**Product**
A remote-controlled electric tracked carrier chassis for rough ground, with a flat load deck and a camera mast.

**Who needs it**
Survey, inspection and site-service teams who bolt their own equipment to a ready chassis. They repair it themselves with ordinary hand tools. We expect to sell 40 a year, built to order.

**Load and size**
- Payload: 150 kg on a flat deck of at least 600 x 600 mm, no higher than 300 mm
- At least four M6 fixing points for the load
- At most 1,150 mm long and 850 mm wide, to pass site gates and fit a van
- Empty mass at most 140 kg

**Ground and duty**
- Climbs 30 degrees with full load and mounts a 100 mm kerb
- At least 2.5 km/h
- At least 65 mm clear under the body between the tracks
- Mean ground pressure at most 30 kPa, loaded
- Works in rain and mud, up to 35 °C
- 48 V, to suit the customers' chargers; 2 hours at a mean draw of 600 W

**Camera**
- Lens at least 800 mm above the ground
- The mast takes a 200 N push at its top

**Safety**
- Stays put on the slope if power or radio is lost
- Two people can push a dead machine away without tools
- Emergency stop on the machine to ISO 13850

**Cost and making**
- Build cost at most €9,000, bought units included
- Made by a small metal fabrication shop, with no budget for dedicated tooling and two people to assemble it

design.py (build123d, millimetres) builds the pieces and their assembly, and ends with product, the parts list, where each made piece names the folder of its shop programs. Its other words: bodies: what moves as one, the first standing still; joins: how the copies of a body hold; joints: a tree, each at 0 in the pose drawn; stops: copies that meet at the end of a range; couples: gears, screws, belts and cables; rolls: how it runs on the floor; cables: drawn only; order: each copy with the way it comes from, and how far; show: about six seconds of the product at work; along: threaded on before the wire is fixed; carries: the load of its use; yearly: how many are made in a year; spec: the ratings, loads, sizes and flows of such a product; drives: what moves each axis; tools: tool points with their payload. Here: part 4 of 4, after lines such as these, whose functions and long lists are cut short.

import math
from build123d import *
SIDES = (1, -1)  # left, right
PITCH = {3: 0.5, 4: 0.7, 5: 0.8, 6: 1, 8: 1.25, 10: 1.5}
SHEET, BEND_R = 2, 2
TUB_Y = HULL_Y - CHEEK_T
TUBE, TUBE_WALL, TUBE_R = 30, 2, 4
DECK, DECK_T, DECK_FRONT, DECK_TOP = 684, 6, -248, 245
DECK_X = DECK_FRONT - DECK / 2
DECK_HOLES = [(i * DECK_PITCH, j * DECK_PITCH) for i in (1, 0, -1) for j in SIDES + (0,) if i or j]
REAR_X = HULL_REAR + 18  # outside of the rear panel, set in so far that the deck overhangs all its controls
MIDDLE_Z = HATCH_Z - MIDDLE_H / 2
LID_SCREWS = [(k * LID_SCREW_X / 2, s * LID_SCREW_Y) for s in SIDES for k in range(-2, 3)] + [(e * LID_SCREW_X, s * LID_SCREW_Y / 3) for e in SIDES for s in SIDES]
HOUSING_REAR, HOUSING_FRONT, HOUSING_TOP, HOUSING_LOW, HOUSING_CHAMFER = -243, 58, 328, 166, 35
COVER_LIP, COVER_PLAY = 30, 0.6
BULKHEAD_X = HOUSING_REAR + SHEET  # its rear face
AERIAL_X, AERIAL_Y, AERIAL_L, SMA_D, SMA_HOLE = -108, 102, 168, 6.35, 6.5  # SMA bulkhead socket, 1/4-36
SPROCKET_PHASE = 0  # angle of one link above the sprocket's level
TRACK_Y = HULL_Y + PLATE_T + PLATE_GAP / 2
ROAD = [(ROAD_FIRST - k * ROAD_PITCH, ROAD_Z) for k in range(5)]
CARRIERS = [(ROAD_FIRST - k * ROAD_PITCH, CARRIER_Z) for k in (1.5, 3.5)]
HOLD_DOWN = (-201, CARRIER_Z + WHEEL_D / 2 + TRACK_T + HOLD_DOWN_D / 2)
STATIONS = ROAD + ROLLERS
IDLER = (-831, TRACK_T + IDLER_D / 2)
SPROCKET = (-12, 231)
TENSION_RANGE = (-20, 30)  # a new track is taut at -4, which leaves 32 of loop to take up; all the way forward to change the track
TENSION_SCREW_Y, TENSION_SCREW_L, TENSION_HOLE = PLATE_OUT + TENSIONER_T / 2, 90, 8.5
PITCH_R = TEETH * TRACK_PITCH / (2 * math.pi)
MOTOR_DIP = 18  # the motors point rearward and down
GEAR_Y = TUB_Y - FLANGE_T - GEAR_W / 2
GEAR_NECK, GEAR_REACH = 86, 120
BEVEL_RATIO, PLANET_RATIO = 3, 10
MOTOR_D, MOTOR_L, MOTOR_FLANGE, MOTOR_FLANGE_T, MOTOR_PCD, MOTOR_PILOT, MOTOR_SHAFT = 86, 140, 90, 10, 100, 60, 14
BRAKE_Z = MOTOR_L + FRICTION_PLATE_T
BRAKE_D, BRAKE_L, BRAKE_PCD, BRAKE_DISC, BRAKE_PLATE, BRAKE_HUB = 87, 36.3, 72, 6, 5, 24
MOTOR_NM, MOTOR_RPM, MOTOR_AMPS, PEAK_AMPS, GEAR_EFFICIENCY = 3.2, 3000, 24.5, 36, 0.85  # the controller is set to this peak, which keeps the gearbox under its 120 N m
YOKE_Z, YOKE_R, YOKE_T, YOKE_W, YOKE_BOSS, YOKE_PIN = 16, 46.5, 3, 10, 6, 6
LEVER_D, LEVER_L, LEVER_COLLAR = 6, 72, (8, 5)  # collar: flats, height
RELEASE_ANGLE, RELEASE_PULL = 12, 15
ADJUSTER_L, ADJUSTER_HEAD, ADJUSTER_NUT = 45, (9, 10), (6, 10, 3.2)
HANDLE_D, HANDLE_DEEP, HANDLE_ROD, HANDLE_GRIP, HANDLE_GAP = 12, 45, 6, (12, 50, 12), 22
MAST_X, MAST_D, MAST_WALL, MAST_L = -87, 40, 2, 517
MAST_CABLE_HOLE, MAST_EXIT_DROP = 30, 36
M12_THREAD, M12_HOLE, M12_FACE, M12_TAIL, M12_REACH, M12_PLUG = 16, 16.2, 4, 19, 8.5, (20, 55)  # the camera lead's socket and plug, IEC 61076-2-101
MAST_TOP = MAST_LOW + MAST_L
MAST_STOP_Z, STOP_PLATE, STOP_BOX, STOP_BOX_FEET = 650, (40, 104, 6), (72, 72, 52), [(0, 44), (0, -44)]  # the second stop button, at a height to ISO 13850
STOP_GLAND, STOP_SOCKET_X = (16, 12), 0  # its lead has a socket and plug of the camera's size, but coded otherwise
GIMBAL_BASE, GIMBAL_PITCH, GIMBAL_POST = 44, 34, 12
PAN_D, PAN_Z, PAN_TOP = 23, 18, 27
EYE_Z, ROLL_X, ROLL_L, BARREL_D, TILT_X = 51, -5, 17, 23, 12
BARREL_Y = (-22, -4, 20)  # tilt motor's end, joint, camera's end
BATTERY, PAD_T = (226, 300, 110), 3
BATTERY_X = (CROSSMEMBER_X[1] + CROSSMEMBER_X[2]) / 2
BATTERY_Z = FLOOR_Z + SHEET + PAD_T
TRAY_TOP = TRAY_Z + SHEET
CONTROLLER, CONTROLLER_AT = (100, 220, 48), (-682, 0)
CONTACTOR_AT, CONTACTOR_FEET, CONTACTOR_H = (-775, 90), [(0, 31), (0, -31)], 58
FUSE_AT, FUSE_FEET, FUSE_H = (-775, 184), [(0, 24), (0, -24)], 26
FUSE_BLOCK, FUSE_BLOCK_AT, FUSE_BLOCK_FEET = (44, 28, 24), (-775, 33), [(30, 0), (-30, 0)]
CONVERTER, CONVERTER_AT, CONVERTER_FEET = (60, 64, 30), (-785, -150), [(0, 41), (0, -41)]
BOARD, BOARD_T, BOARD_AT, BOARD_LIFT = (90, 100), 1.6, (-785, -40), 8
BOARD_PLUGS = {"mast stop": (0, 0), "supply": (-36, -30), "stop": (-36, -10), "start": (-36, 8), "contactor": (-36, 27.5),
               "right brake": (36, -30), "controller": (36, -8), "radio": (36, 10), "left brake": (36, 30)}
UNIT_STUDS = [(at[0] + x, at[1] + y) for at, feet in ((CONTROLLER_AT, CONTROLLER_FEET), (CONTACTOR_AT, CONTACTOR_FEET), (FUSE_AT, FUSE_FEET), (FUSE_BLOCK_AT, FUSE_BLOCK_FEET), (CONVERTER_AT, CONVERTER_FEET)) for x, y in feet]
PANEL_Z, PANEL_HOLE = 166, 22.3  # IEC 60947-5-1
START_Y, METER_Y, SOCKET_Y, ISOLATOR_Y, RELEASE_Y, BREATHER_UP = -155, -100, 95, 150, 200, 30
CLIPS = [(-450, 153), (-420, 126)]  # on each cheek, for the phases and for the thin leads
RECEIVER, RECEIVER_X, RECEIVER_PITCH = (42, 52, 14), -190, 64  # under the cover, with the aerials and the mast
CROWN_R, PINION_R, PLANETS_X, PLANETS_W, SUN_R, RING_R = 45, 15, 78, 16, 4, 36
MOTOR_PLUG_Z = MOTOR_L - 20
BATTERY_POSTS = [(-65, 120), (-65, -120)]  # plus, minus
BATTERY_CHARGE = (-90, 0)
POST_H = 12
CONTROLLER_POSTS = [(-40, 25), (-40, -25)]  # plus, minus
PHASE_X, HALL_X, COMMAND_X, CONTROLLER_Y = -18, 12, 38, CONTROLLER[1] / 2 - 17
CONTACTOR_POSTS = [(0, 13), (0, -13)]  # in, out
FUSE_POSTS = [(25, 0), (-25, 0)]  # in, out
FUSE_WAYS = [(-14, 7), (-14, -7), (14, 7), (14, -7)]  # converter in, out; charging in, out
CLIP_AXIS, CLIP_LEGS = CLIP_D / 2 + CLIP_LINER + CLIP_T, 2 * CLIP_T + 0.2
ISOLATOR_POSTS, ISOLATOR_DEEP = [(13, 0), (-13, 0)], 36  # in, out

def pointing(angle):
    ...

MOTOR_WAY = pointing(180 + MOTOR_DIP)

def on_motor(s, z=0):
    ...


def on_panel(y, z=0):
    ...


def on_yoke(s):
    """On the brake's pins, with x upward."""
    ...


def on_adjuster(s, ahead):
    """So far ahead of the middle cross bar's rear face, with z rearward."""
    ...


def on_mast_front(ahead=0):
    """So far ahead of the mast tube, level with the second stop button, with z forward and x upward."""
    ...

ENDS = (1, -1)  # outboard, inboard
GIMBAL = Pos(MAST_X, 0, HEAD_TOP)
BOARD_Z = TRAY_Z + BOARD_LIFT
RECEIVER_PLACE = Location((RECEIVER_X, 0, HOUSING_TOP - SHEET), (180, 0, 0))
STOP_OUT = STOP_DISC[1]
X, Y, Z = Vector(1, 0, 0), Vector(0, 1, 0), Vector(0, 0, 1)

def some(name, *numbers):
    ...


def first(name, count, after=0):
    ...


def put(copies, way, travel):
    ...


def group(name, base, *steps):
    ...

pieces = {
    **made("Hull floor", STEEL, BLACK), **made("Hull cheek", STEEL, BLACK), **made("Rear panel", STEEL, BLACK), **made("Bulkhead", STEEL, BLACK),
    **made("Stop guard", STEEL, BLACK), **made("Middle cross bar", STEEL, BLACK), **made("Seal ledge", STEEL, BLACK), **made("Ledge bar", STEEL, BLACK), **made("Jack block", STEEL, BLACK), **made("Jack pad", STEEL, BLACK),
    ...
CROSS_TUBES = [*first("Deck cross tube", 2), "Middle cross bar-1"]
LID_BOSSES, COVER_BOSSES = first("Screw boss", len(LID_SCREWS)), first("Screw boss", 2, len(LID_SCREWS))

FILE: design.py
joins = [
    *[[a, b, "weld"] for a in first("Hull cheek", 2) for b in ["Hull floor-1", "Rear panel-1", "Bulkhead-1", *first("Crossmember", 3), *CROSS_TUBES, *first("Ledge bar", 2)]],
    ["Rear panel-1", "Hull floor-1", "weld"], ["Bulkhead-1", "Deck cross tube-1", "weld"],
    *[[a, b, "weld"] for a in first("Stop guard", 2) for b in ("Rear panel-1", "Deck cross tube-2")],
    *[["Hatch frame-1", b, "weld"] for b in ("Rear panel-1", *first("Hull cheek", 2), *CROSS_TUBES)], *[[a, "Hatch frame-1", "weld"] for a in LID_BOSSES],
    *[[f"Seal ledge-{k}", b, "weld"] for k in (1, 2) for b in (f"Hull cheek-{k}", *first("Ledge bar", 2))], ["Ledge bar-1", "Bulkhead-1", "weld"], ["Ledge bar-2", "Hull floor-1", "weld"],
    *[[f"Jack block-{k}", f"Hull cheek-{k}", "weld"] for k in (1, 2)],
    *[[a, "Hull floor-1", "weld"] for a in first("Crossmember", 3)],
    *[[f"Crossmember plug-{k + 1}", f"Crossmember-{k % 3 + 1}", "weld"] for k in range(6)],
    *[[a, b, "weld"] for a in first("Deck rail", 2) for b in first("Deck cross tube", 2)],
    *[[f"Rail cap-{k + 4}", b, "weld"] for k in (1, 2) for b in ("Middle cross bar-1", f"Deck rail-{k}")],
    *[[f"Rail cap-{k + 1}", f"Deck rail-{k // 2 + 1}", "weld"] for k in range(4)],
    *[[f"Deck bush-{k + 1}", f"Deck rail-{1 + (y < 0)}" if y else f"Deck cross tube-{1 if x > 0 else 2}", "weld"] for k, (x, y) in enumerate(DECK_HOLES)],
    *[[a, "Bulkhead-1", "weld"] for a in first("Weld nut", 3)], ["Weld nut-4", "Hull cheek-1", "weld"], ["Weld nut-5", "Hull cheek-2", "weld"],
    *[[a, "Hull floor-1", "press"] for a in first("Floor stud", 6)], *[[a, "Crossmember-3", "weld"] for a in first("Weld stud", 2)],
    ["Cover nut bar-1", "Housing cover-1", "weld"], ["Mast backing plate-1", "Housing cover-1", "weld"], *[[a, "Cover nut bar-1", "weld"] for a in COVER_BOSSES],
    *[[a, "Housing cover-1", "weld"] for a in first("Cover rib", 4)], *[[a, "Mast backing plate-1", "weld"] for a in first("Cover rib", 2)],
    *[[f"Clip stud-{k + 1}", f"Hull cheek-{k // 2 + 1}", "press"] for k in range(4)], *[[a, "Battery strap-1", "glue"] for a in first("Strap pad", 2)],
    ["Mast tube-1", "Mast foot-1", "weld"], ["Mast tube-1", "Mast stop plate-1", "weld"], ["Mast tube-1", "Mast head-1", "weld"],
    *[[f"Mast gusset-{k + 1}", b, "weld"] for k in range(8) for b in ("Mast tube-1", "Mast head-1" if k > 3 else "Mast foot-1")],
    *[[a, "Electrics tray-1", "press"] for a in first("Clinch stud", len(UNIT_STUDS)) + first("Standoff", 4)],
    *[[a, "Housing cover-1", "weld"] for a in some("Weld stud", 3, 4)], *[[a, b, "weld"] for a in first("Mast weld bead", 4) for b in ("Mast foot-1", "Mast tube-1")],
    *[[a, "Hatch lid-1", "glue"] for a in ("Lid seal-1", *first("Lid pad", 2))], *[["Cover seal-1", b, "glue"] for b in first("Seal ledge", 2) + first("Ledge bar", 2)],
    ["Battery pad-1", "Hull floor-1", "glue"], ["Battery meter-1", "Rear panel-1", "snap"], ["Handset-1", "Deck plate-1", "rests"],
]
bodies = {"frame": ["Hull floor-1"], "camera pan": ["Gimbal pan arm-1"], "camera roll": ["Gimbal roll yoke-1", "Gimbal ring-1"], "camera tilt": ["Gimbal camera-1", "Gimbal lens-1"]}
EYE = GIMBAL.position + Vector(TILT_X, 0, EYE_Z)
joints = [
    {"name": "camera pan", "type": "hinge", "on": "frame", "moves": "camera pan", "at": GIMBAL.position + Z * PAN_Z, "axis": Z, "range": [-90, 90]},
    {"name": "camera roll", "type": "hinge", "on": "camera pan", "moves": "camera roll", "at": EYE - X * (TILT_X - ROLL_X), "axis": X, "range": [-30, 30]},
    {"name": "camera tilt", "type": "hinge", "on": "camera roll", "moves": "camera tilt", "at": EYE + Y * BARREL_Y[1], "axis": -Y, "range": [-30, 90]},
]
drives = [{"joint": joint, "by": by, "rated": rated, "peak": 2 * rated, "speed": 60} for joint, by, rated in (
    ("camera pan", ["Gimbal base-1", "Gimbal pan arm-1"], 0.03), ("camera roll", ["Gimbal pan arm-1", "Gimbal roll yoke-1"], 0.02), ("camera tilt", ["Gimbal roll yoke-1", "Gimbal camera-1"], 0.02))]
couples, stops = [], []

order = [
    {"put": ["Hull floor-1"]}, put(first("Floor stud", 6), -Z, 60),
    *[step for k in (1, 2, 3) for step in (group(f"crossmember {k}", f"Crossmember-{k}", put(f"Crossmember plug-{k}", Y, 20), put(f"Crossmember plug-{k + 3}", -Y, 20)), put(f"@crossmember {k}", Z, 100))],
    put(first("Weld stud", 2), Z, 80), put("Rear panel-1", -X, 20), put(first("Stop guard", 2), -X, 40),
    *[step for k, s in enumerate(SIDES, 1) for step in (group(f"cheek {k}", f"Hull cheek-{k}", put(f"Weld nut-{k + 3}", Y * -s, 20), put(f"Jack block-{k}", Y * s, 20)), put(f"@cheek {k}", Y * s, 20))],
    put(some("Clip stud", 1, 2), Y, 20), put(some("Clip stud", 3, 4), -Y, 20),
    group("bulkhead", "Bulkhead-1", put(first("Weld nut", 3), X, 20)), put("@bulkhead", Z, 130), put(first("Ledge bar", 2), Z, 170), put(first("Seal ledge", 2), Z, 170),
    group("middle cross bar", "Middle cross bar-1", put("Rail cap-5", Y, 10), put("Rail cap-6", -Y, 10)), put("@middle cross bar", Z, 130),
    put(first("Deck cross tube", 2), Z, 130), put("Deck rail-1", Y, 20), put("Deck rail-2", -Y, 20), put(some("Rail cap", 1, 3), X, 10), put(some("Rail cap", 2, 4), -X, 10),
    group("hatch frame", "Hatch frame-1", put(LID_BOSSES, Z, 30)), put("@hatch frame", Z, 40),
    put(first("Deck bush", 8), Z, 50), put(first("Drain grommet", 4), -Z, 60), put("Bush plug with thread lock-1", Z, 20),
]


def hinge(name, at, axis, copies, on="frame"):
    bodies[name] = copies
    joints.append({"name": name, "type": "hinge", "on": on, "moves": name, "at": at, "axis": axis})


def bearing_unit(name, wheel_copy, axle, rings, sleeve, numbers, cords, out):
    """Wheel, O-rings, axle and two bearings, pressed together on the bench, and two loose sleeves."""
    outboard, inboard = ([f"{rings} inner ring-{n}", f"{rings} outer ring-{n}"] for n in numbers)
    joins.extend([ring_copy, host, "press"] for pair in (outboard, inboard) for ring_copy, host in zip(pair, (axle, wheel_copy)))
    order.append(group(name, wheel_copy, *[put(copy, out * e, 15) for copy, e in zip(cords, ENDS)], put(inboard, -out, 30), put(axle, out, 140), put(outboard, out, 70),
                       put(f"{sleeve}-{numbers[0]}", out, 60), put(f"{sleeve}-{numbers[1]}", -out, 60)))
    return [wheel_copy, outboard[1], inboard[1], *cords]


for n, (s, side) in enumerate(zip(SIDES, ("left", "right"))):
    out, drive = Y * s, f"{side} track drive"
    one = lambda name: f"{name}-{n + 1}"
    own = lambda name, count: first(name, count, n * count)
    middle = lambda at: Vector(at[0], s * TRACK_Y, at[1])
    blocks, keys, tension_screws = own("Tensioner block", 2), own("Key", 2), own("Tension screw", 2)
    shaft_inner, shaft_outer = own("Shaft bearing inner ring", 2), own("Shaft bearing outer ring", 2)

    hinge(drive, middle(SPROCKET), Y, [*map(one, ("Drive shaft", "Sprocket hub", "Sprocket plate", "Gearbox output", "Shaft circlip", "Shaft end washer", "Shaft screw with thread lock")), *keys, *shaft_inner,
                                      *own("Hub screw with thread lock", 4), *own("Sprocket rim", 2), *own("Rim sleeve", 6), *own("Rim washer", 6), *own("Rim screw with thread lock", 6)])
    hinge(f"{side} planet carrier", on_motor(s, PLANETS_X - GEAR_REACH).position, MOTOR_WAY, [one("Gearbox carrier")])
    hinge(f"{side} motor rotor", on_motor(s, MOTOR_L / 2).position, MOTOR_WAY, [one("Motor rotor"), one("Gearbox input"), one("Brake disc")])
    couples += [{"follows": f"{side} planet carrier", "drive": drive, "ratio": s * BEVEL_RATIO, "between": [one("Gearbox carrier"), one("Gearbox output")], "unit": True},
                {"follows": f"{side} motor rotor", "drive": f"{side} planet carrier", "ratio": PLANET_RATIO, "between": [one("Gearbox input"), one("Gearbox carrier")], "unit": True}]
    ratio = BEVEL_RATIO * PLANET_RATIO
    rated = MOTOR_NM * ratio * GEAR_EFFICIENCY
    drives.append({"joint": drive, "by": [one("Motor stator"), one("Motor rotor")], "rated": math.floor(rated), "peak": math.floor(rated * PEAK_AMPS / MOTOR_AMPS), "speed": 6 * MOTOR_RPM / ratio, "brake": True})
    beads = [one("Boss weld bead"), *own("Block weld bead", 2)]
    joins += [[a, b, "weld"] for a, host in zip(beads, (one("Bearing boss"), blocks[0], blocks[0])) for b in (host, one("Outer side plate"))]
    joins += [[one("Jack pad"), one("Inner side plate"), "weld"], [blocks[0], one("Outer side plate"), "weld"], [blocks[1], one("Inner side plate"), "weld"], [one("Bearing boss"), one("Outer side plate"), "weld"],
              *[[a, one("Drive flange"), "press"] for a in (shaft_outer[1], one("Shaft seal"), one("Dowel"))], *[[a, one("Drive shaft"), "press"] for a in [shaft_inner[1], *keys]],
              [one("Bore circlip"), one("Drive flange"), "snap"], [one("Shaft circlip"), one("Drive shaft"), "snap"]]

    release, handle = f"{side} brake release", f"{side} release handle"
    bodies[release], bodies[handle] = [one("Brake yoke"), one("Brake lever")], [one("Release handle")]
    joints += [{"name": handle, "type": "slide", "on": "frame", "moves": handle, "at": on_panel(s * RELEASE_Y).position, "axis": -X, "range": [0, RELEASE_PULL], "holds_by": [one("Release handle"), one("Release sleeve")]},
               {"name": release, "type": "hinge", "on": "frame", "moves": release, "at": on_yoke(s).position, "axis": -Y, "range": [0, RELEASE_ANGLE]}]
    couples.append({"follows": release, "drive": handle, "ratio": RELEASE_ANGLE / RELEASE_PULL, "cable": True})

    order += [  # the flange goes in first: its spigot locates the inner plate
        group(f"{side} shaft unit", one("Drive flange"), put(one("Dowel"), -out, 20), put([shaft_inner[1], shaft_outer[1]], out, 40), put(one("Bore circlip"), out, 20), put(one("Drive shaft"), out, 130),
              put(one("Shaft circlip"), -out, 100), put(one("Shaft seal"), out, 130), put(keys[0], pointing(SPROCKET_PHASE), 20)),
        {"put": [f"@{side} shaft unit"], "path": [out * -135, Z * 170]}, put(own("Flange screw with thread lock", 2), out, 120),
        group(f"{side} inner plate", one("Inner side plate"), put(blocks[1], -out, 20), put(one("Jack pad"), out, 20)), put(f"@{side} inner plate", out, 140),
        {"put": [one("Jack screw with thread lock")], "path": [X * -50, out * 130]}, put(own("Side plate screw with thread lock", 3), out, 120)]
    names = [f"road wheel {k + 1}" for k in range(len(ROAD))] + ["ramp roller", "front carrier roller", "rear carrier roller", "hold-down roller"]
    axle_ends = [own("Axle washer", 10) + own("Roller washer", 7), own("Axle screw with thread lock", 10) + own("Roller screw with thread lock", 6) + [one("Hold-down screw with thread lock")]]
    for k, (name, at, wheel_copy, axle) in enumerate(zip(names, STATIONS, own("Road wheel", 8) + [one("Hold-down roller")], own("Road wheel axle", 5) + own("Roller axle", 3) + [one("Hold-down axle")])):
        number, cords = 2 * (n * len(STATIONS) + k), own("Wheel O-ring", 16)[2 * k:2 * k + 2]
        hinge(f"{side} {name}", middle(at), Y, bearing_unit(f"{side} {name}", wheel_copy, axle, "Wheel bearing", "Wheel sleeve", (number + 1, number + 2), cords, out))
        couples.append({"follows": f"{side} {name}", "drive": drive, "between": [wheel_copy, one("Sprocket plate")], "belt": one("Track"), **({"crossed": True} if at == HOLD_DOWN else {})})
        if at != HOLD_DOWN:  # each is screwed to the inner plate at once, the carrier rollers from inside the hull
            order += [put(f"@{side} {name}", out, 150), *[{"put": [copies[2 * k + 1]], "path": [out * -30, *([Z * 40, X * -30, Z * 200] if at in CARRIERS else [Z * -130])]} for copies in axle_ends]]

    tension = f"{side} tensioner"
    bodies[tension] = [one("Idler axle"), *[copy for name in ("Idler bearing inner ring", "Idler sleeve", "Idler washer", "Idler nut") for copy in own(name, 2)]]
    joints.append({"name": tension, "type": "slide", "on": "frame", "moves": tension, "at": middle(IDLER), "axis": X, "range": TENSION_RANGE})
    hinge(f"{side} idler", middle(IDLER), Y, bearing_unit(f"{side} idler", one("Idler"), one("Idler axle"), "Idler bearing", "Idler sleeve", (2 * n + 1, 2 * n + 2), own("Idler O-ring", 2), out), tension)
    couples.append({"follows": f"{side} idler", "drive": drive, "between": [one("Idler"), one("Sprocket plate")], "belt": one("Track")})
    stops += [{"joint": tension, "at": end, "between": [one("Idler axle"), blocks[0]]} for end in TENSION_RANGE]
    for e, where, screw in zip(ENDS, ("outer", "inner"), tension_screws):
        bodies[f"{side} {where} tension screw"] = [screw]  # the track's pull keeps its head on the block
        joints.append({"name": f"{side} {where} tension screw", "type": "screw", "on": tension, "moves": f"{side} {where} tension screw", "at": middle(IDLER) + out * (e * TENSION_SCREW_Y), "axis": X,
                       "pitch": PITCH[8], "range": [-360 / PITCH[8] * end for end in TENSION_RANGE[::-1]]})
        couples.append({"follows": f"{side} {where} tension screw", "drive": tension, "ratio": -360 / PITCH[8], "between": [screw, one("Idler axle")]})

    order += [
        put(f"@{side} idler", out, 150),
        group(f"{side} drive", [*map(one, ("Gearbox case", "Gearbox output", "Gearbox carrier", "Gearbox input"))], put([one("Motor stator"), one("Motor rotor")], MOTOR_WAY, 40), put(own("Motor screw with thread lock", 4), MOTOR_WAY, 160),
              put([*map(one, ("Brake friction plate", "Brake body", "Brake disc", "Brake yoke"))], MOTOR_WAY, 40), put(own("Brake screw with thread lock", 3), MOTOR_WAY, 60)),
        {"put": [f"@{side} drive"], "path": [out * -102, MOTOR_WAY * -20, Z * -8, MOTOR_WAY * -400]}, put(own("Gearbox screw with thread lock", 4), out, 120),
        {"put": [one("Brake lever")], "path": [pointing(90 + MOTOR_DIP) * YOKE_BOSS, X * -30, Z * 60]}, put(keys[1], pointing(SPROCKET_PHASE), 20),
        group(f"{side} sprocket", one("Sprocket hub"), put(one("Sprocket plate"), -out, 60), put(own("Hub screw with thread lock", 4), out, 60),
              *[put(copies, out * e, 60) for k, e in enumerate(ENDS) for copies in (own("Sprocket rim", 2)[k], *[own(name, 6)[3 * k:3 * k + 3] for name in ("Rim sleeve", "Rim washer", "Rim screw with thread lock")])]),
        put(f"@{side} sprocket", out, 120), put([shaft_inner[0], shaft_outer[0]], out, 50),
        {"put": [one("Track")], "in_place": "wound"},  # it is endless: with the idler forward and no hold-down roller it is slack enough to pass over the wheels' rims
        group(f"{side} outer plate", one("Outer side plate"), put([blocks[0], one("Bearing boss")], out, 20), put(beads, out, 20),
              put(f"@{side} hold-down roller", -out, 20), *[put(copies[-1], out, 130) for copies in axle_ends]),
        put(f"@{side} outer plate", out, 140),  # the hold-down roller comes with it, hung on its screw, which is then run into the nut inside the cheek
        *[put(copies[:-1:2], out, 30) for copies in axle_ends], put(one("Shaft end washer"), out, 20), put(one("Shaft screw with thread lock"), out, 30), put(tension_screws, -X, 110),
        *[put(own(name, 2)[k], out * e, 30) for name in ("Idler washer", "Idler nut") for k, e in enumerate(ENDS)],
    ]

order += [
    put("Emergency stop disc-1", -X, 40), put(["Emergency stop button-1", "Emergency stop mushroom-1"], -X, 60), put("Panel nut-1", X, 50), put("Emergency stop contacts-1", X, 40),
    put(["Start button-1", "Breather-1"], -X, 50), put(["Start button nut-1", "Breather nut-1"], X, 50),
    *[put([f"Release sleeve-{k}", f"Release handle-{k}"], -X, 60) for k in (1, 2)], put(first("Release nut", 2), X, 60),
    group("left adjuster", "Cable adjuster-1", put("Adjuster nut-1", X, 50)), group("right adjuster", "Cable adjuster-2", put("Adjuster nut-3", X, 50)),
    put("@left adjuster", -X, 50), put("@right adjuster", -X, 50), put(some("Adjuster nut", 2, 4), X, 20),
    put("Isolator switch-1", X, 30), put("Panel nut-2", -X, 20), put("Isolator key-1", -X, 20), put(["Battery meter-1", "Charging socket-1"], -X, 30), put("Socket nut-1", X, 30),
    group("electrics", "Electrics tray-1", put(first("Clinch stud", len(UNIT_STUDS)) + first("Standoff", 4), -Z, 20),
          put(["Motor controller-1", "Contactor-1", "Main fuse-1", "Fuse block-1", "Converter-1", "Safety board-1"], Z, 30), put(first("Unit nut", len(UNIT_STUDS)) + first("Board screw with thread lock", 4), Z, 80)),
    *[put([f"{name}-{k}" for name in names for k in numbers], Y * -s, 20) for names in (("Cable clip band", "Cable clip liner"), ("Clip washer",), ("Clip nut",)) for s, numbers in zip(SIDES, ((1, 2), (3, 4)))],
    put("@electrics", Z, 160), put("Battery pad-1", Z, 170), put(["Battery-1", *first("Battery handle", 2)], Z, 170), group("strap", "Battery strap-1", put(first("Strap pad", 2), -Z, 130)), put("@strap", Z, 170),
    put(first("Stud washer", 8), Z, 170), put(first("Stud nut", 8), Z, 170),
    put("Cover seal-1", (X + Z).normalized(), 60),
    group("cover", "Housing cover-1", put(["Mast backing plate-1", "Cover nut bar-1"], -Z, 170), put(COVER_BOSSES, -Z, 20), put(first("Cover rib", 4), -Z, 170), put(some("Weld stud", 3, 4), -Z, 30),
          put(["Camera socket-1", "Mast stop socket-1"], Z, 30), put(["Camera socket nut-1", "Mast stop socket nut-1"], -Z, 30), put(first("Aerial socket", 2), -Z, 30), put(first("Aerial nut", 2), Z, 20),
          put("Receiver-1", -Z, 30), put(first("Stud washer", 2, 8), -Z, 30), put(first("Stud nut", 2, 8), -Z, 30)),
    {**put("@cover", Z, 180), "turn": {"at": [BULKHEAD_X, 0, HOUSING_TOP - COVER_LIP], "axis": -Y, "angle": 6}},  # hooked over the bulkhead, it swings down onto its seal
    put(first("Cover screw with thread lock", 3), -X, 30), put(first("Sealing washer", 2), -Z, 30), put(first("Cover screw with thread lock", 2, 3), -Z, 30),
    group("mast", "Mast foot-1", put("Mast tube-1", Z, 20), put("Mast head-1", Z, 20), *[put(some("Mast gusset", k + 1, k + 5), way, 40) for k, way in enumerate((X, Y, -X, -Y))],
          *[put(f"Mast weld bead-{k + 1}", way.normalized(), 60) for k, way in enumerate((X + Y, Y - X, -X - Y, X - Y))], put("Mast stop plate-1", X, 40), put("Mast grommet-1", -X, 10)),
    put("Camera plug-1", Z, 20), put("@mast", Z, 70),  # the camera lead is fed down from the grommet, and its plug is wired on at the foot
    put(first("Mast screw with thread lock", 4), Z, 40), put(first("Aerial", 2), Z, 20),
    put(["Mast stop box-1", "Mast stop mushroom-1"], X, 60), put(first("Mast stop screw with thread lock", 2), X, 60), put("Mast stop plug-1", Z, 20),
    group("gimbal", "Gimbal plate-1", put([f"Gimbal {part}-1" for part in ("base", "pan arm", "roll yoke", "ring", "camera", "lens")], Z, 20), put(first("Gimbal screw with thread lock", 4), -Z, 20)),
    put("@gimbal", Z, 20), put(first("Head washer", 4), Z, 20), put(first("Head screw", 4), Z, 30), put(first("Head washer", 4, 4), -Z, 20), put(first("Head nut", 4), -Z, 20),
    group("lid", "Hatch lid-1", put(["Lid seal-1", "Lid pad-1"], -Z, 20), put("Lid pad-2", Z, 20)), put("@lid", Z, 120), put(first("Lid screw with thread lock", len(LID_SCREWS)), Z, 40),
    put("Deck plate-1", Z, 120), put(first("Deck washer", 3), Z, 20), put(first("Deck spring washer", 3), Z, 20), put(first("Deck screw", 3), Z, 60),
    put(["Handset-1", "Handset screen-1", *first("Handset key", 3), *first("Handset aerial", 2)], Z, 100),
]


def cable(d, colour, *points):
    """points: (place, direction)"""
    return {"d": d, "finish": f"{colour} rubber", "through": [["frame", Vector(at), Vector(way).normalized()] for at, way in points]}


def on_tray(at, place, z):
    return Vector(at[0] + place[0], at[1] + place[1], TRAY_TOP + z)


def plug_on_board(name):
    return on_tray(BOARD_AT, BOARD_PLUGS[name], BOARD_Z + BOARD_T - TRAY_TOP)


def at_motor(s, x, y, z):
    return (on_motor(s) * Pos(x, y, z)).position


LUG = 8  # height of a cable lug on its post
cell = [Vector(BATTERY_X + x, y, BATTERY_Z + BATTERY[2] + LUG) for x, y in BATTERY_POSTS]
fuse = [on_tray(FUSE_AT, p, FUSE_H + LUG) for p in FUSE_POSTS]
contactor = [on_tray(CONTACTOR_AT, p, CONTACTOR_H + LUG) for p in CONTACTOR_POSTS]
controller = [on_tray(CONTROLLER_AT, p, CONTROLLER[2] + LUG) for p in CONTROLLER_POSTS]
isolator = [Vector(REAR_X + ISOLATOR_DEEP + POST_H, ISOLATOR_Y + x, PANEL_Z) for x, _ in ISOLATOR_POSTS]
converter = [on_tray(CONVERTER_AT, (8 - CONVERTER[0] / 2, y), CONVERTER[2] + 10) for y in (21, 9, -6, -21)]  # in plus, in minus, out, meter
socket = lambda x, s: on_tray(CONTROLLER_AT, (x, s * CONTROLLER_Y), CONTROLLER[2] + LUG)
receiver = lambda x, y: RECEIVER_PLACE.position + Vector(x, y, -RECEIVER[2])
behind = lambda y, deep, up=0: Vector(REAR_X + deep, y, PANEL_Z + up)
stop_terminal = lambda y, up: behind(y, 39 - STOP_OUT, 19 * up)
EXIT_Z = MAST_TOP - MAST_EXIT_DROP
fuse_way = [on_tray(FUSE_BLOCK_AT, p, FUSE_BLOCK[2]) for p in FUSE_WAYS]
charging = Vector(BATTERY_X + BATTERY_CHARGE[0] - 8, 0, cell[0].Z - 2)


def clipped(s, clip, y=0, z=0):
    """The straight run along a cheek through one of its clips; y and z: the place in the bundle."""
    return [((x, s * (TUB_Y - CLIP_AXIS + y), CLIPS[clip][1] + z), X) for x in (-520, -390)]


# Supply rails
#   48 V, 49 A rated and 72 A peak: battery > 80 A fuse > isolator > contactor > motor controller, in 10 mm2; minus goes straight back, and nowhere meets the hull.
#     Braking current goes back the same way, and through the bypass diode when the contactor is open. The charger stops at 90%, which leaves room for 370 m of descent with load;
#     if the rail still passes 55 V, the controller stops braking electrically and closes the brakes.
#     By its thermistor, the pack's own protection refuses charging and braking current at 43 degrees and cuts the drives at 58.
#   48 V, 2 A: the contactor's live post > 5 A fuse > converter; the meter hangs on the converter's input.
#   58 V, 10 A: charging socket > 15 A fuse > the battery's charging plug, behind the same protection board as its posts.
#   12 V, 5 A: converter > safety board (7.5 A fuse) > both stop buttons > contactor coil 0.5 A and two brakes of 1.7 A; by a 1.5 A fuse > receiver and camera.
# Each motor: 3 x 4 mm2 phases and a five-core Hall cable from its channel of the controller. Each brake: two cores from a switch of the board; the contactor: four, for coil and mirror contact.
# Commands go receiver > board > controller, and the same lead brings the controller's brake output back. It is high only while both channels drive or hold,
#   so the brakes close at standstill, on any trip and on a broken lead; they close too when the radio is lost or the handset's stop key is pressed.
# The stop button works by wire alone, on two channels: one contact cuts contactor and brakes, the other the controller's enable input, in series with the switches of both release handles.
#   The button on the mast has the same two contacts, each wired through the board in series with the rear one's; with its plug out the machine stays stopped.
#   Nothing restarts until the start button is pressed, with the sticks centred and the contactor seen open.
# The gimbal's motors and encoders have their driver in its base. The camera lead has 12 V, ground, a command core and a video coax, which the receiver transmits to the handset.
# The cover lifts off with mast, aerials and receiver; its two leads to the hull hang in loops, and the camera lead's slack lies coiled in the mast.
# Each cable ends in a plug, or in a lug under a rubber boot, and the camera lead has a tie behind its grommet; only the cables are drawn
cables = [
    cable(7, "red", (cell[0] + Y * 4, Y), ((-575, 155, 209), Y), ((-608, 188, 207), -X), ((-680, 186, 198), -X), (fuse[0] + X * 4, -X)),
    cable(7, "red", (fuse[1] - X * 4, (-1, -0.4, 0.2)), (isolator[0], (-1, -0.5, 0.3))),
    cable(7, "red", (isolator[1], (1, -0.3, 0.3)), (contactor[0] - X * 3.5, (1, -0.5, 0))),
    cable(7, "red", (contactor[1] - Y * 3.5, -Y), (controller[0] - X * 4, X)),
    cable(7, "black", (controller[1] - Y * 4, -Y), ((-722, -140, 192), -Y), ((-674, -188, 200), X), ((-608, -188, 207), X), ((-575, -155, 209), Y), (cell[1] - Y * 4, Y)),
    cable(3, "red", (contactor[0] + Z * 4, Z), ((-783, 78, 216), -Y), (fuse_way[0] + Z * 35, -Z), (fuse_way[0], -Z)),
    cable(3, "red", (fuse_way[1], Z), (fuse_way[1] + Z * 30, Z), ((-795, -5, 204), -Y), ((-803, -95, 200), -Y), (converter[0], -Z)),
    cable(3, "black", (controller[1] + Z * 4, Z), ((-738, -58, 196), (-1, -1.5, 0)), ((-790, -120, 192), (-0.6, -1, -0.3)), (converter[1], -Z)),
    cable(5, "grey", (converter[2], Z), ((-815, -128, 206), Y), ((-821, -100, 200), (0, 1, -0.3)), (plug_on_board("supply") + Z * 35, -Z), (plug_on_board("supply"), -Z)),
    *[cable(2, colour, (converter[3] + Y * y, Z), ((-818, y - 168, 180), (-1, 0.6, 0)), ((y - 834, -135, 180), (-0.3, 1, 0)), (behind(METER_Y - y, 14), -X)) for colour, y in (("red", 2), ("black", -2))],
    cable(4, "yellow", (stop_terminal(-5, 1), Z), ((-834, -27, 212), (1, -1.8, 0)), (plug_on_board("stop") + Z * 50, -Z), (plug_on_board("stop"), -Z)),
    cable(3, "yellow", (stop_terminal(5, 1), Z), ((-828, 28, 223), (1, 1.2, 0.1)), ((-760, 110, 227), (1, 0.7, 0)), ((-665, 140, 215), (1, 0, -0.6)), (socket(COMMAND_X, 1) + Y * 18 + Z * 3, (0, -1, -0.5)), (socket(COMMAND_X, 1), -Y)),
    cable(3, "grey", (behind(START_Y, 37), X), ((-832, -135, 162), Y), ((-836, -65, 168), Y), (plug_on_board("start") + Z * 20, -Z), (plug_on_board("start"), -Z)),
    cable(4, "grey", (on_tray(CONTACTOR_AT, (-27, 0), 45), -X), ((-822, 69, 171), -Y), ((-821, 15, 180), -Y), (plug_on_board("contactor") + Z * 25, -Z), (plug_on_board("contactor"), -Z)),
    cable(3, "red", (behind(SOCKET_Y + 3, 20), X), ((-800, 52, 194), (1, -0.3, 0)), (fuse_way[2] + Z * 20, -Z), (fuse_way[2], -Z)),
    cable(3, "red", (fuse_way[3], Z), (fuse_way[3] + Z * 35, Z), ((-725, 14, 212), X), (charging + Y * 3, X)),
    cable(3, "black", (behind(SOCKET_Y - 3, 20), X), ((-835, 50, 200), (0.4, -1, 0.5)), ((-795, 10, 214), X), ((-725, 6, 214), X), (charging - Y * 3, X)),
    cable(3, "grey", (plug_on_board("controller"), Z), (plug_on_board("controller") + Z * 60, Z), ((-725, -70, 214), (1, -1, 0)), ((-665, -125, 208), (1, -0.6, -0.5)),
          (socket(COMMAND_X, -1) - Y * 18 + Z * 3, (0, 1, -0.5)), (socket(COMMAND_X, -1), Y)),
    cable(4, "grey", (plug_on_board("radio"), Z), (plug_on_board("radio") + Z * 60, Z), ((-738, 10, 224), Y), ((-722, 105, 221), Y), ((-680, 150, 200), (1, 0.3, -0.6)), ((-595, 192, 150), (1, 0.5, -0.4)), *clipped(1, 1, -2, 2.2),
          ((-345, 185, 160), (0, -1, 1)), ((-325, 70, 175), (0.3, -1, 0)), ((-250, 30, 160), X), ((-110, 30, 140), X), ((-40, 10, 200), Z), ((-100, -10, 250), -X), ((-165, -10, 245), -X),
          (receiver(-12, 0) - Z * 25, Z), (receiver(-12, 0), Z)),
    cable(5, "black", (receiver(10, 0), -Z), ((-135, 0, 272), X), ((MAST_X, 0, HOUSING_TOP - M12_TAIL), Z)),
    cable(4, "yellow", (plug_on_board("mast stop"), Z), (plug_on_board("mast stop") + Z * 60, Z), ((-722, -105, 221), (1, -1, 0)), ((-680, -150, 200), (1, -0.3, -0.6)), ((-595, -192, 150), (1, -0.5, -0.4)), *clipped(-1, 1, -2, 2.2),
          ((-345, -185, 160), (0, 1, 1)), ((-325, -70, 175), (0.3, 1, 0)), ((-250, -30, 160), X), ((-110, -30, 140), X), ((-25, -25, 220), Z), ((STOP_SOCKET_X, 0, HOUSING_TOP - M12_TAIL), Z)),
    cable(5, "yellow", ((on_mast_front(STOP_PLATE[2]) * Pos(-STOP_BOX[0] / 2 - STOP_GLAND[1], 0, STOP_BOX[2] / 2)).position, -Z), ((STOP_SOCKET_X, 0, HOUSING_TOP + M12_FACE + M12_PLUG[1] - M12_REACH), -Z)),
]
for s, side in zip(SIDES, ("left", "right")):
    phases, halls, coil = at_motor(s, 8 * s, MOTOR_D / 2 + 14, MOTOR_PLUG_Z + 14), at_motor(s, -9 * s, MOTOR_D / 2 + 14, MOTOR_PLUG_Z + 14), at_motor(s, 0, -BRAKE_D / 2 - 4, BRAKE_Z + BRAKE_L - 3)
    brake_plug, eye = plug_on_board(f"{side} brake"), (on_yoke(s) * Pos(LEVER_L, 0)).position
    casing = [(on_adjuster(s, -ADJUSTER_NUT[2] - 8).position, -X), ((-450, s * GEAR_Y, MIDDLE_Z), -X), ((-620, s * 214, MIDDLE_Z), -X), (behind(s * RELEASE_Y, HANDLE_DEEP + 15), -X), (behind(s * RELEASE_Y, HANDLE_DEEP), -X)]
    wire = cable(1.5, "grey", (eye, -X), (on_adjuster(s, TUBE + 10).position, -X), *casing, (behind(s * RELEASE_Y, HANDLE_DEEP - 10), -X))
    wire["through"][0][0], wire["through"][-1][0] = f"{side} brake release", f"{side} release handle"
    cables += [
        cable(10, "black", (socket(PHASE_X, s), Y * s), ((-700, s * 168, 176), Y * s), ((-652, s * 216, 174), X), *clipped(s, 0), (phases, -MOTOR_WAY)),
        cable(5, "grey", (socket(HALL_X, s), Y * s), ((-670, s * 165, 165), Y * s), ((-635, s * 204, 150), X), *clipped(s, 1, 2.5), ((-320, s * 216, 130), X), (halls, -MOTOR_WAY)),
        cable(4, "grey", (brake_plug, Z), (brake_plug + Z * 40, Z), (brake_plug + Vector(0, s * 22, 63), Y * s), ((-745, s * 130, 210), Y * s), ((-700, s * 170, 214), X), ((-640, s * 170, 192), (1, 0, -0.8)),
              ((-575, s * 186, 136), (1, s * 0.5, -0.5)), *clipped(s, 1, -2, -2.2), ((-352, s * 170, 128), Y * -s), (coil + MOTOR_WAY * 20, -MOTOR_WAY), (coil, -MOTOR_WAY)),
        cable(2, "black", (receiver(10, s * 18), -Z), ((-155, s * 50, 284), (1, s * 1.2, 0)), ((AERIAL_X, s * AERIAL_Y, HOUSING_TOP - SHEET - 12), Z)),
        cable(5, "black", *casing), wire,
        cable(3, "yellow", (stop_terminal(5 * s, -1), -Z), ((-850, s * 30, 130), Y * s), ((-852, s * 170, 128), Y * s), (behind(s * RELEASE_Y, HANDLE_DEEP - 8, -HANDLE_D / 2), Z)),
    ]
COIL_R, COIL_PITCH, COIL_LOW = 12, 60, HOUSING_TOP + 130
SLEEVE_END, SLEEVE_WAY = Vector(MAST_X - MAST_D / 2 - 13, 4, EXIT_Z + 6), (-1, 0.7, 1)
cables.append(cable(5, "black", ((MAST_X, 0, HOUSING_TOP + M12_FACE + M12_PLUG[1] - M12_REACH), Z),
                    *[((MAST_X + COIL_R * math.cos(a), COIL_R * math.sin(a), COIL_LOW + COIL_PITCH * a / math.tau), (-math.sin(a), math.cos(a), COIL_PITCH / math.tau / COIL_R)) for a in (k * math.pi / 4 for k in range(33))],
                    ((MAST_X + 8, 0, EXIT_Z - 25), Z), ((MAST_X - MAST_D / 2 + 3, 0, EXIT_Z - 0.4), -X), (SLEEVE_END, SLEEVE_WAY)))
for d, colour, y, socket_y, bulge in ((1.6, "red", -2.4, -4.5, 52), (1.6, "yellow", -0.8, -2, 55), (1.6, "black", 0.8, 0.5, 50), (2, "black", 2.4, 6, 49)):
    cables.append(cable(d, colour, (SLEEVE_END + Y * y, SLEEVE_WAY), ((MAST_X - bulge, socket_y + 17, MAST_TOP + 2), (0, -0.2, 1)), (GIMBAL.position + Vector(-GIMBAL_BASE / 2 - 1, socket_y, GIMBAL_POST - 2), X)))


def driven(degrees):
    return {"left track drive": degrees, "right track drive": degrees, "roll": PITCH_R * math.radians(degrees)}


product = {
    "name": "Tracked all-terrain robot chassis with camera mast",
    "yearly": 40,
    "pieces": pieces, "bodies": bodies, "joins": joins, "joints": joints, "stops": stops, "couples": couples, "drives": drives, "cables": cables, "order": order,
    "rolls": {"along": X, "wheels": []},
    "tools": [{"on": "Deck plate-1", "at": [DECK_X, 0, DECK_TOP], "payload_kg": 150}],
    "carries": [{"on": ["Deck plate-1"], "newtons": 1500}],
    "show": [{"move": driven(400), "seconds": 1.5}, {"move": {"camera pan": 50, "camera tilt": 45, "camera roll": 15}, "seconds": 1},
             {"move": {"camera pan": -50, "camera tilt": -25, "camera roll": -15}, "seconds": 2}, {"move": {**driven(0), "camera pan": 0, "camera tilt": 0, "camera roll": 0}, "seconds": 1.5}],
    # The watts are the mean draw with payload on level ground; the two motors give 2,000 W
    "spec": {"grams": 131000, "size": [1017, 745, 921], "volts": 48, "watts": 600, "run_hours": 2, "use": "vehicle, outdoor"},
}
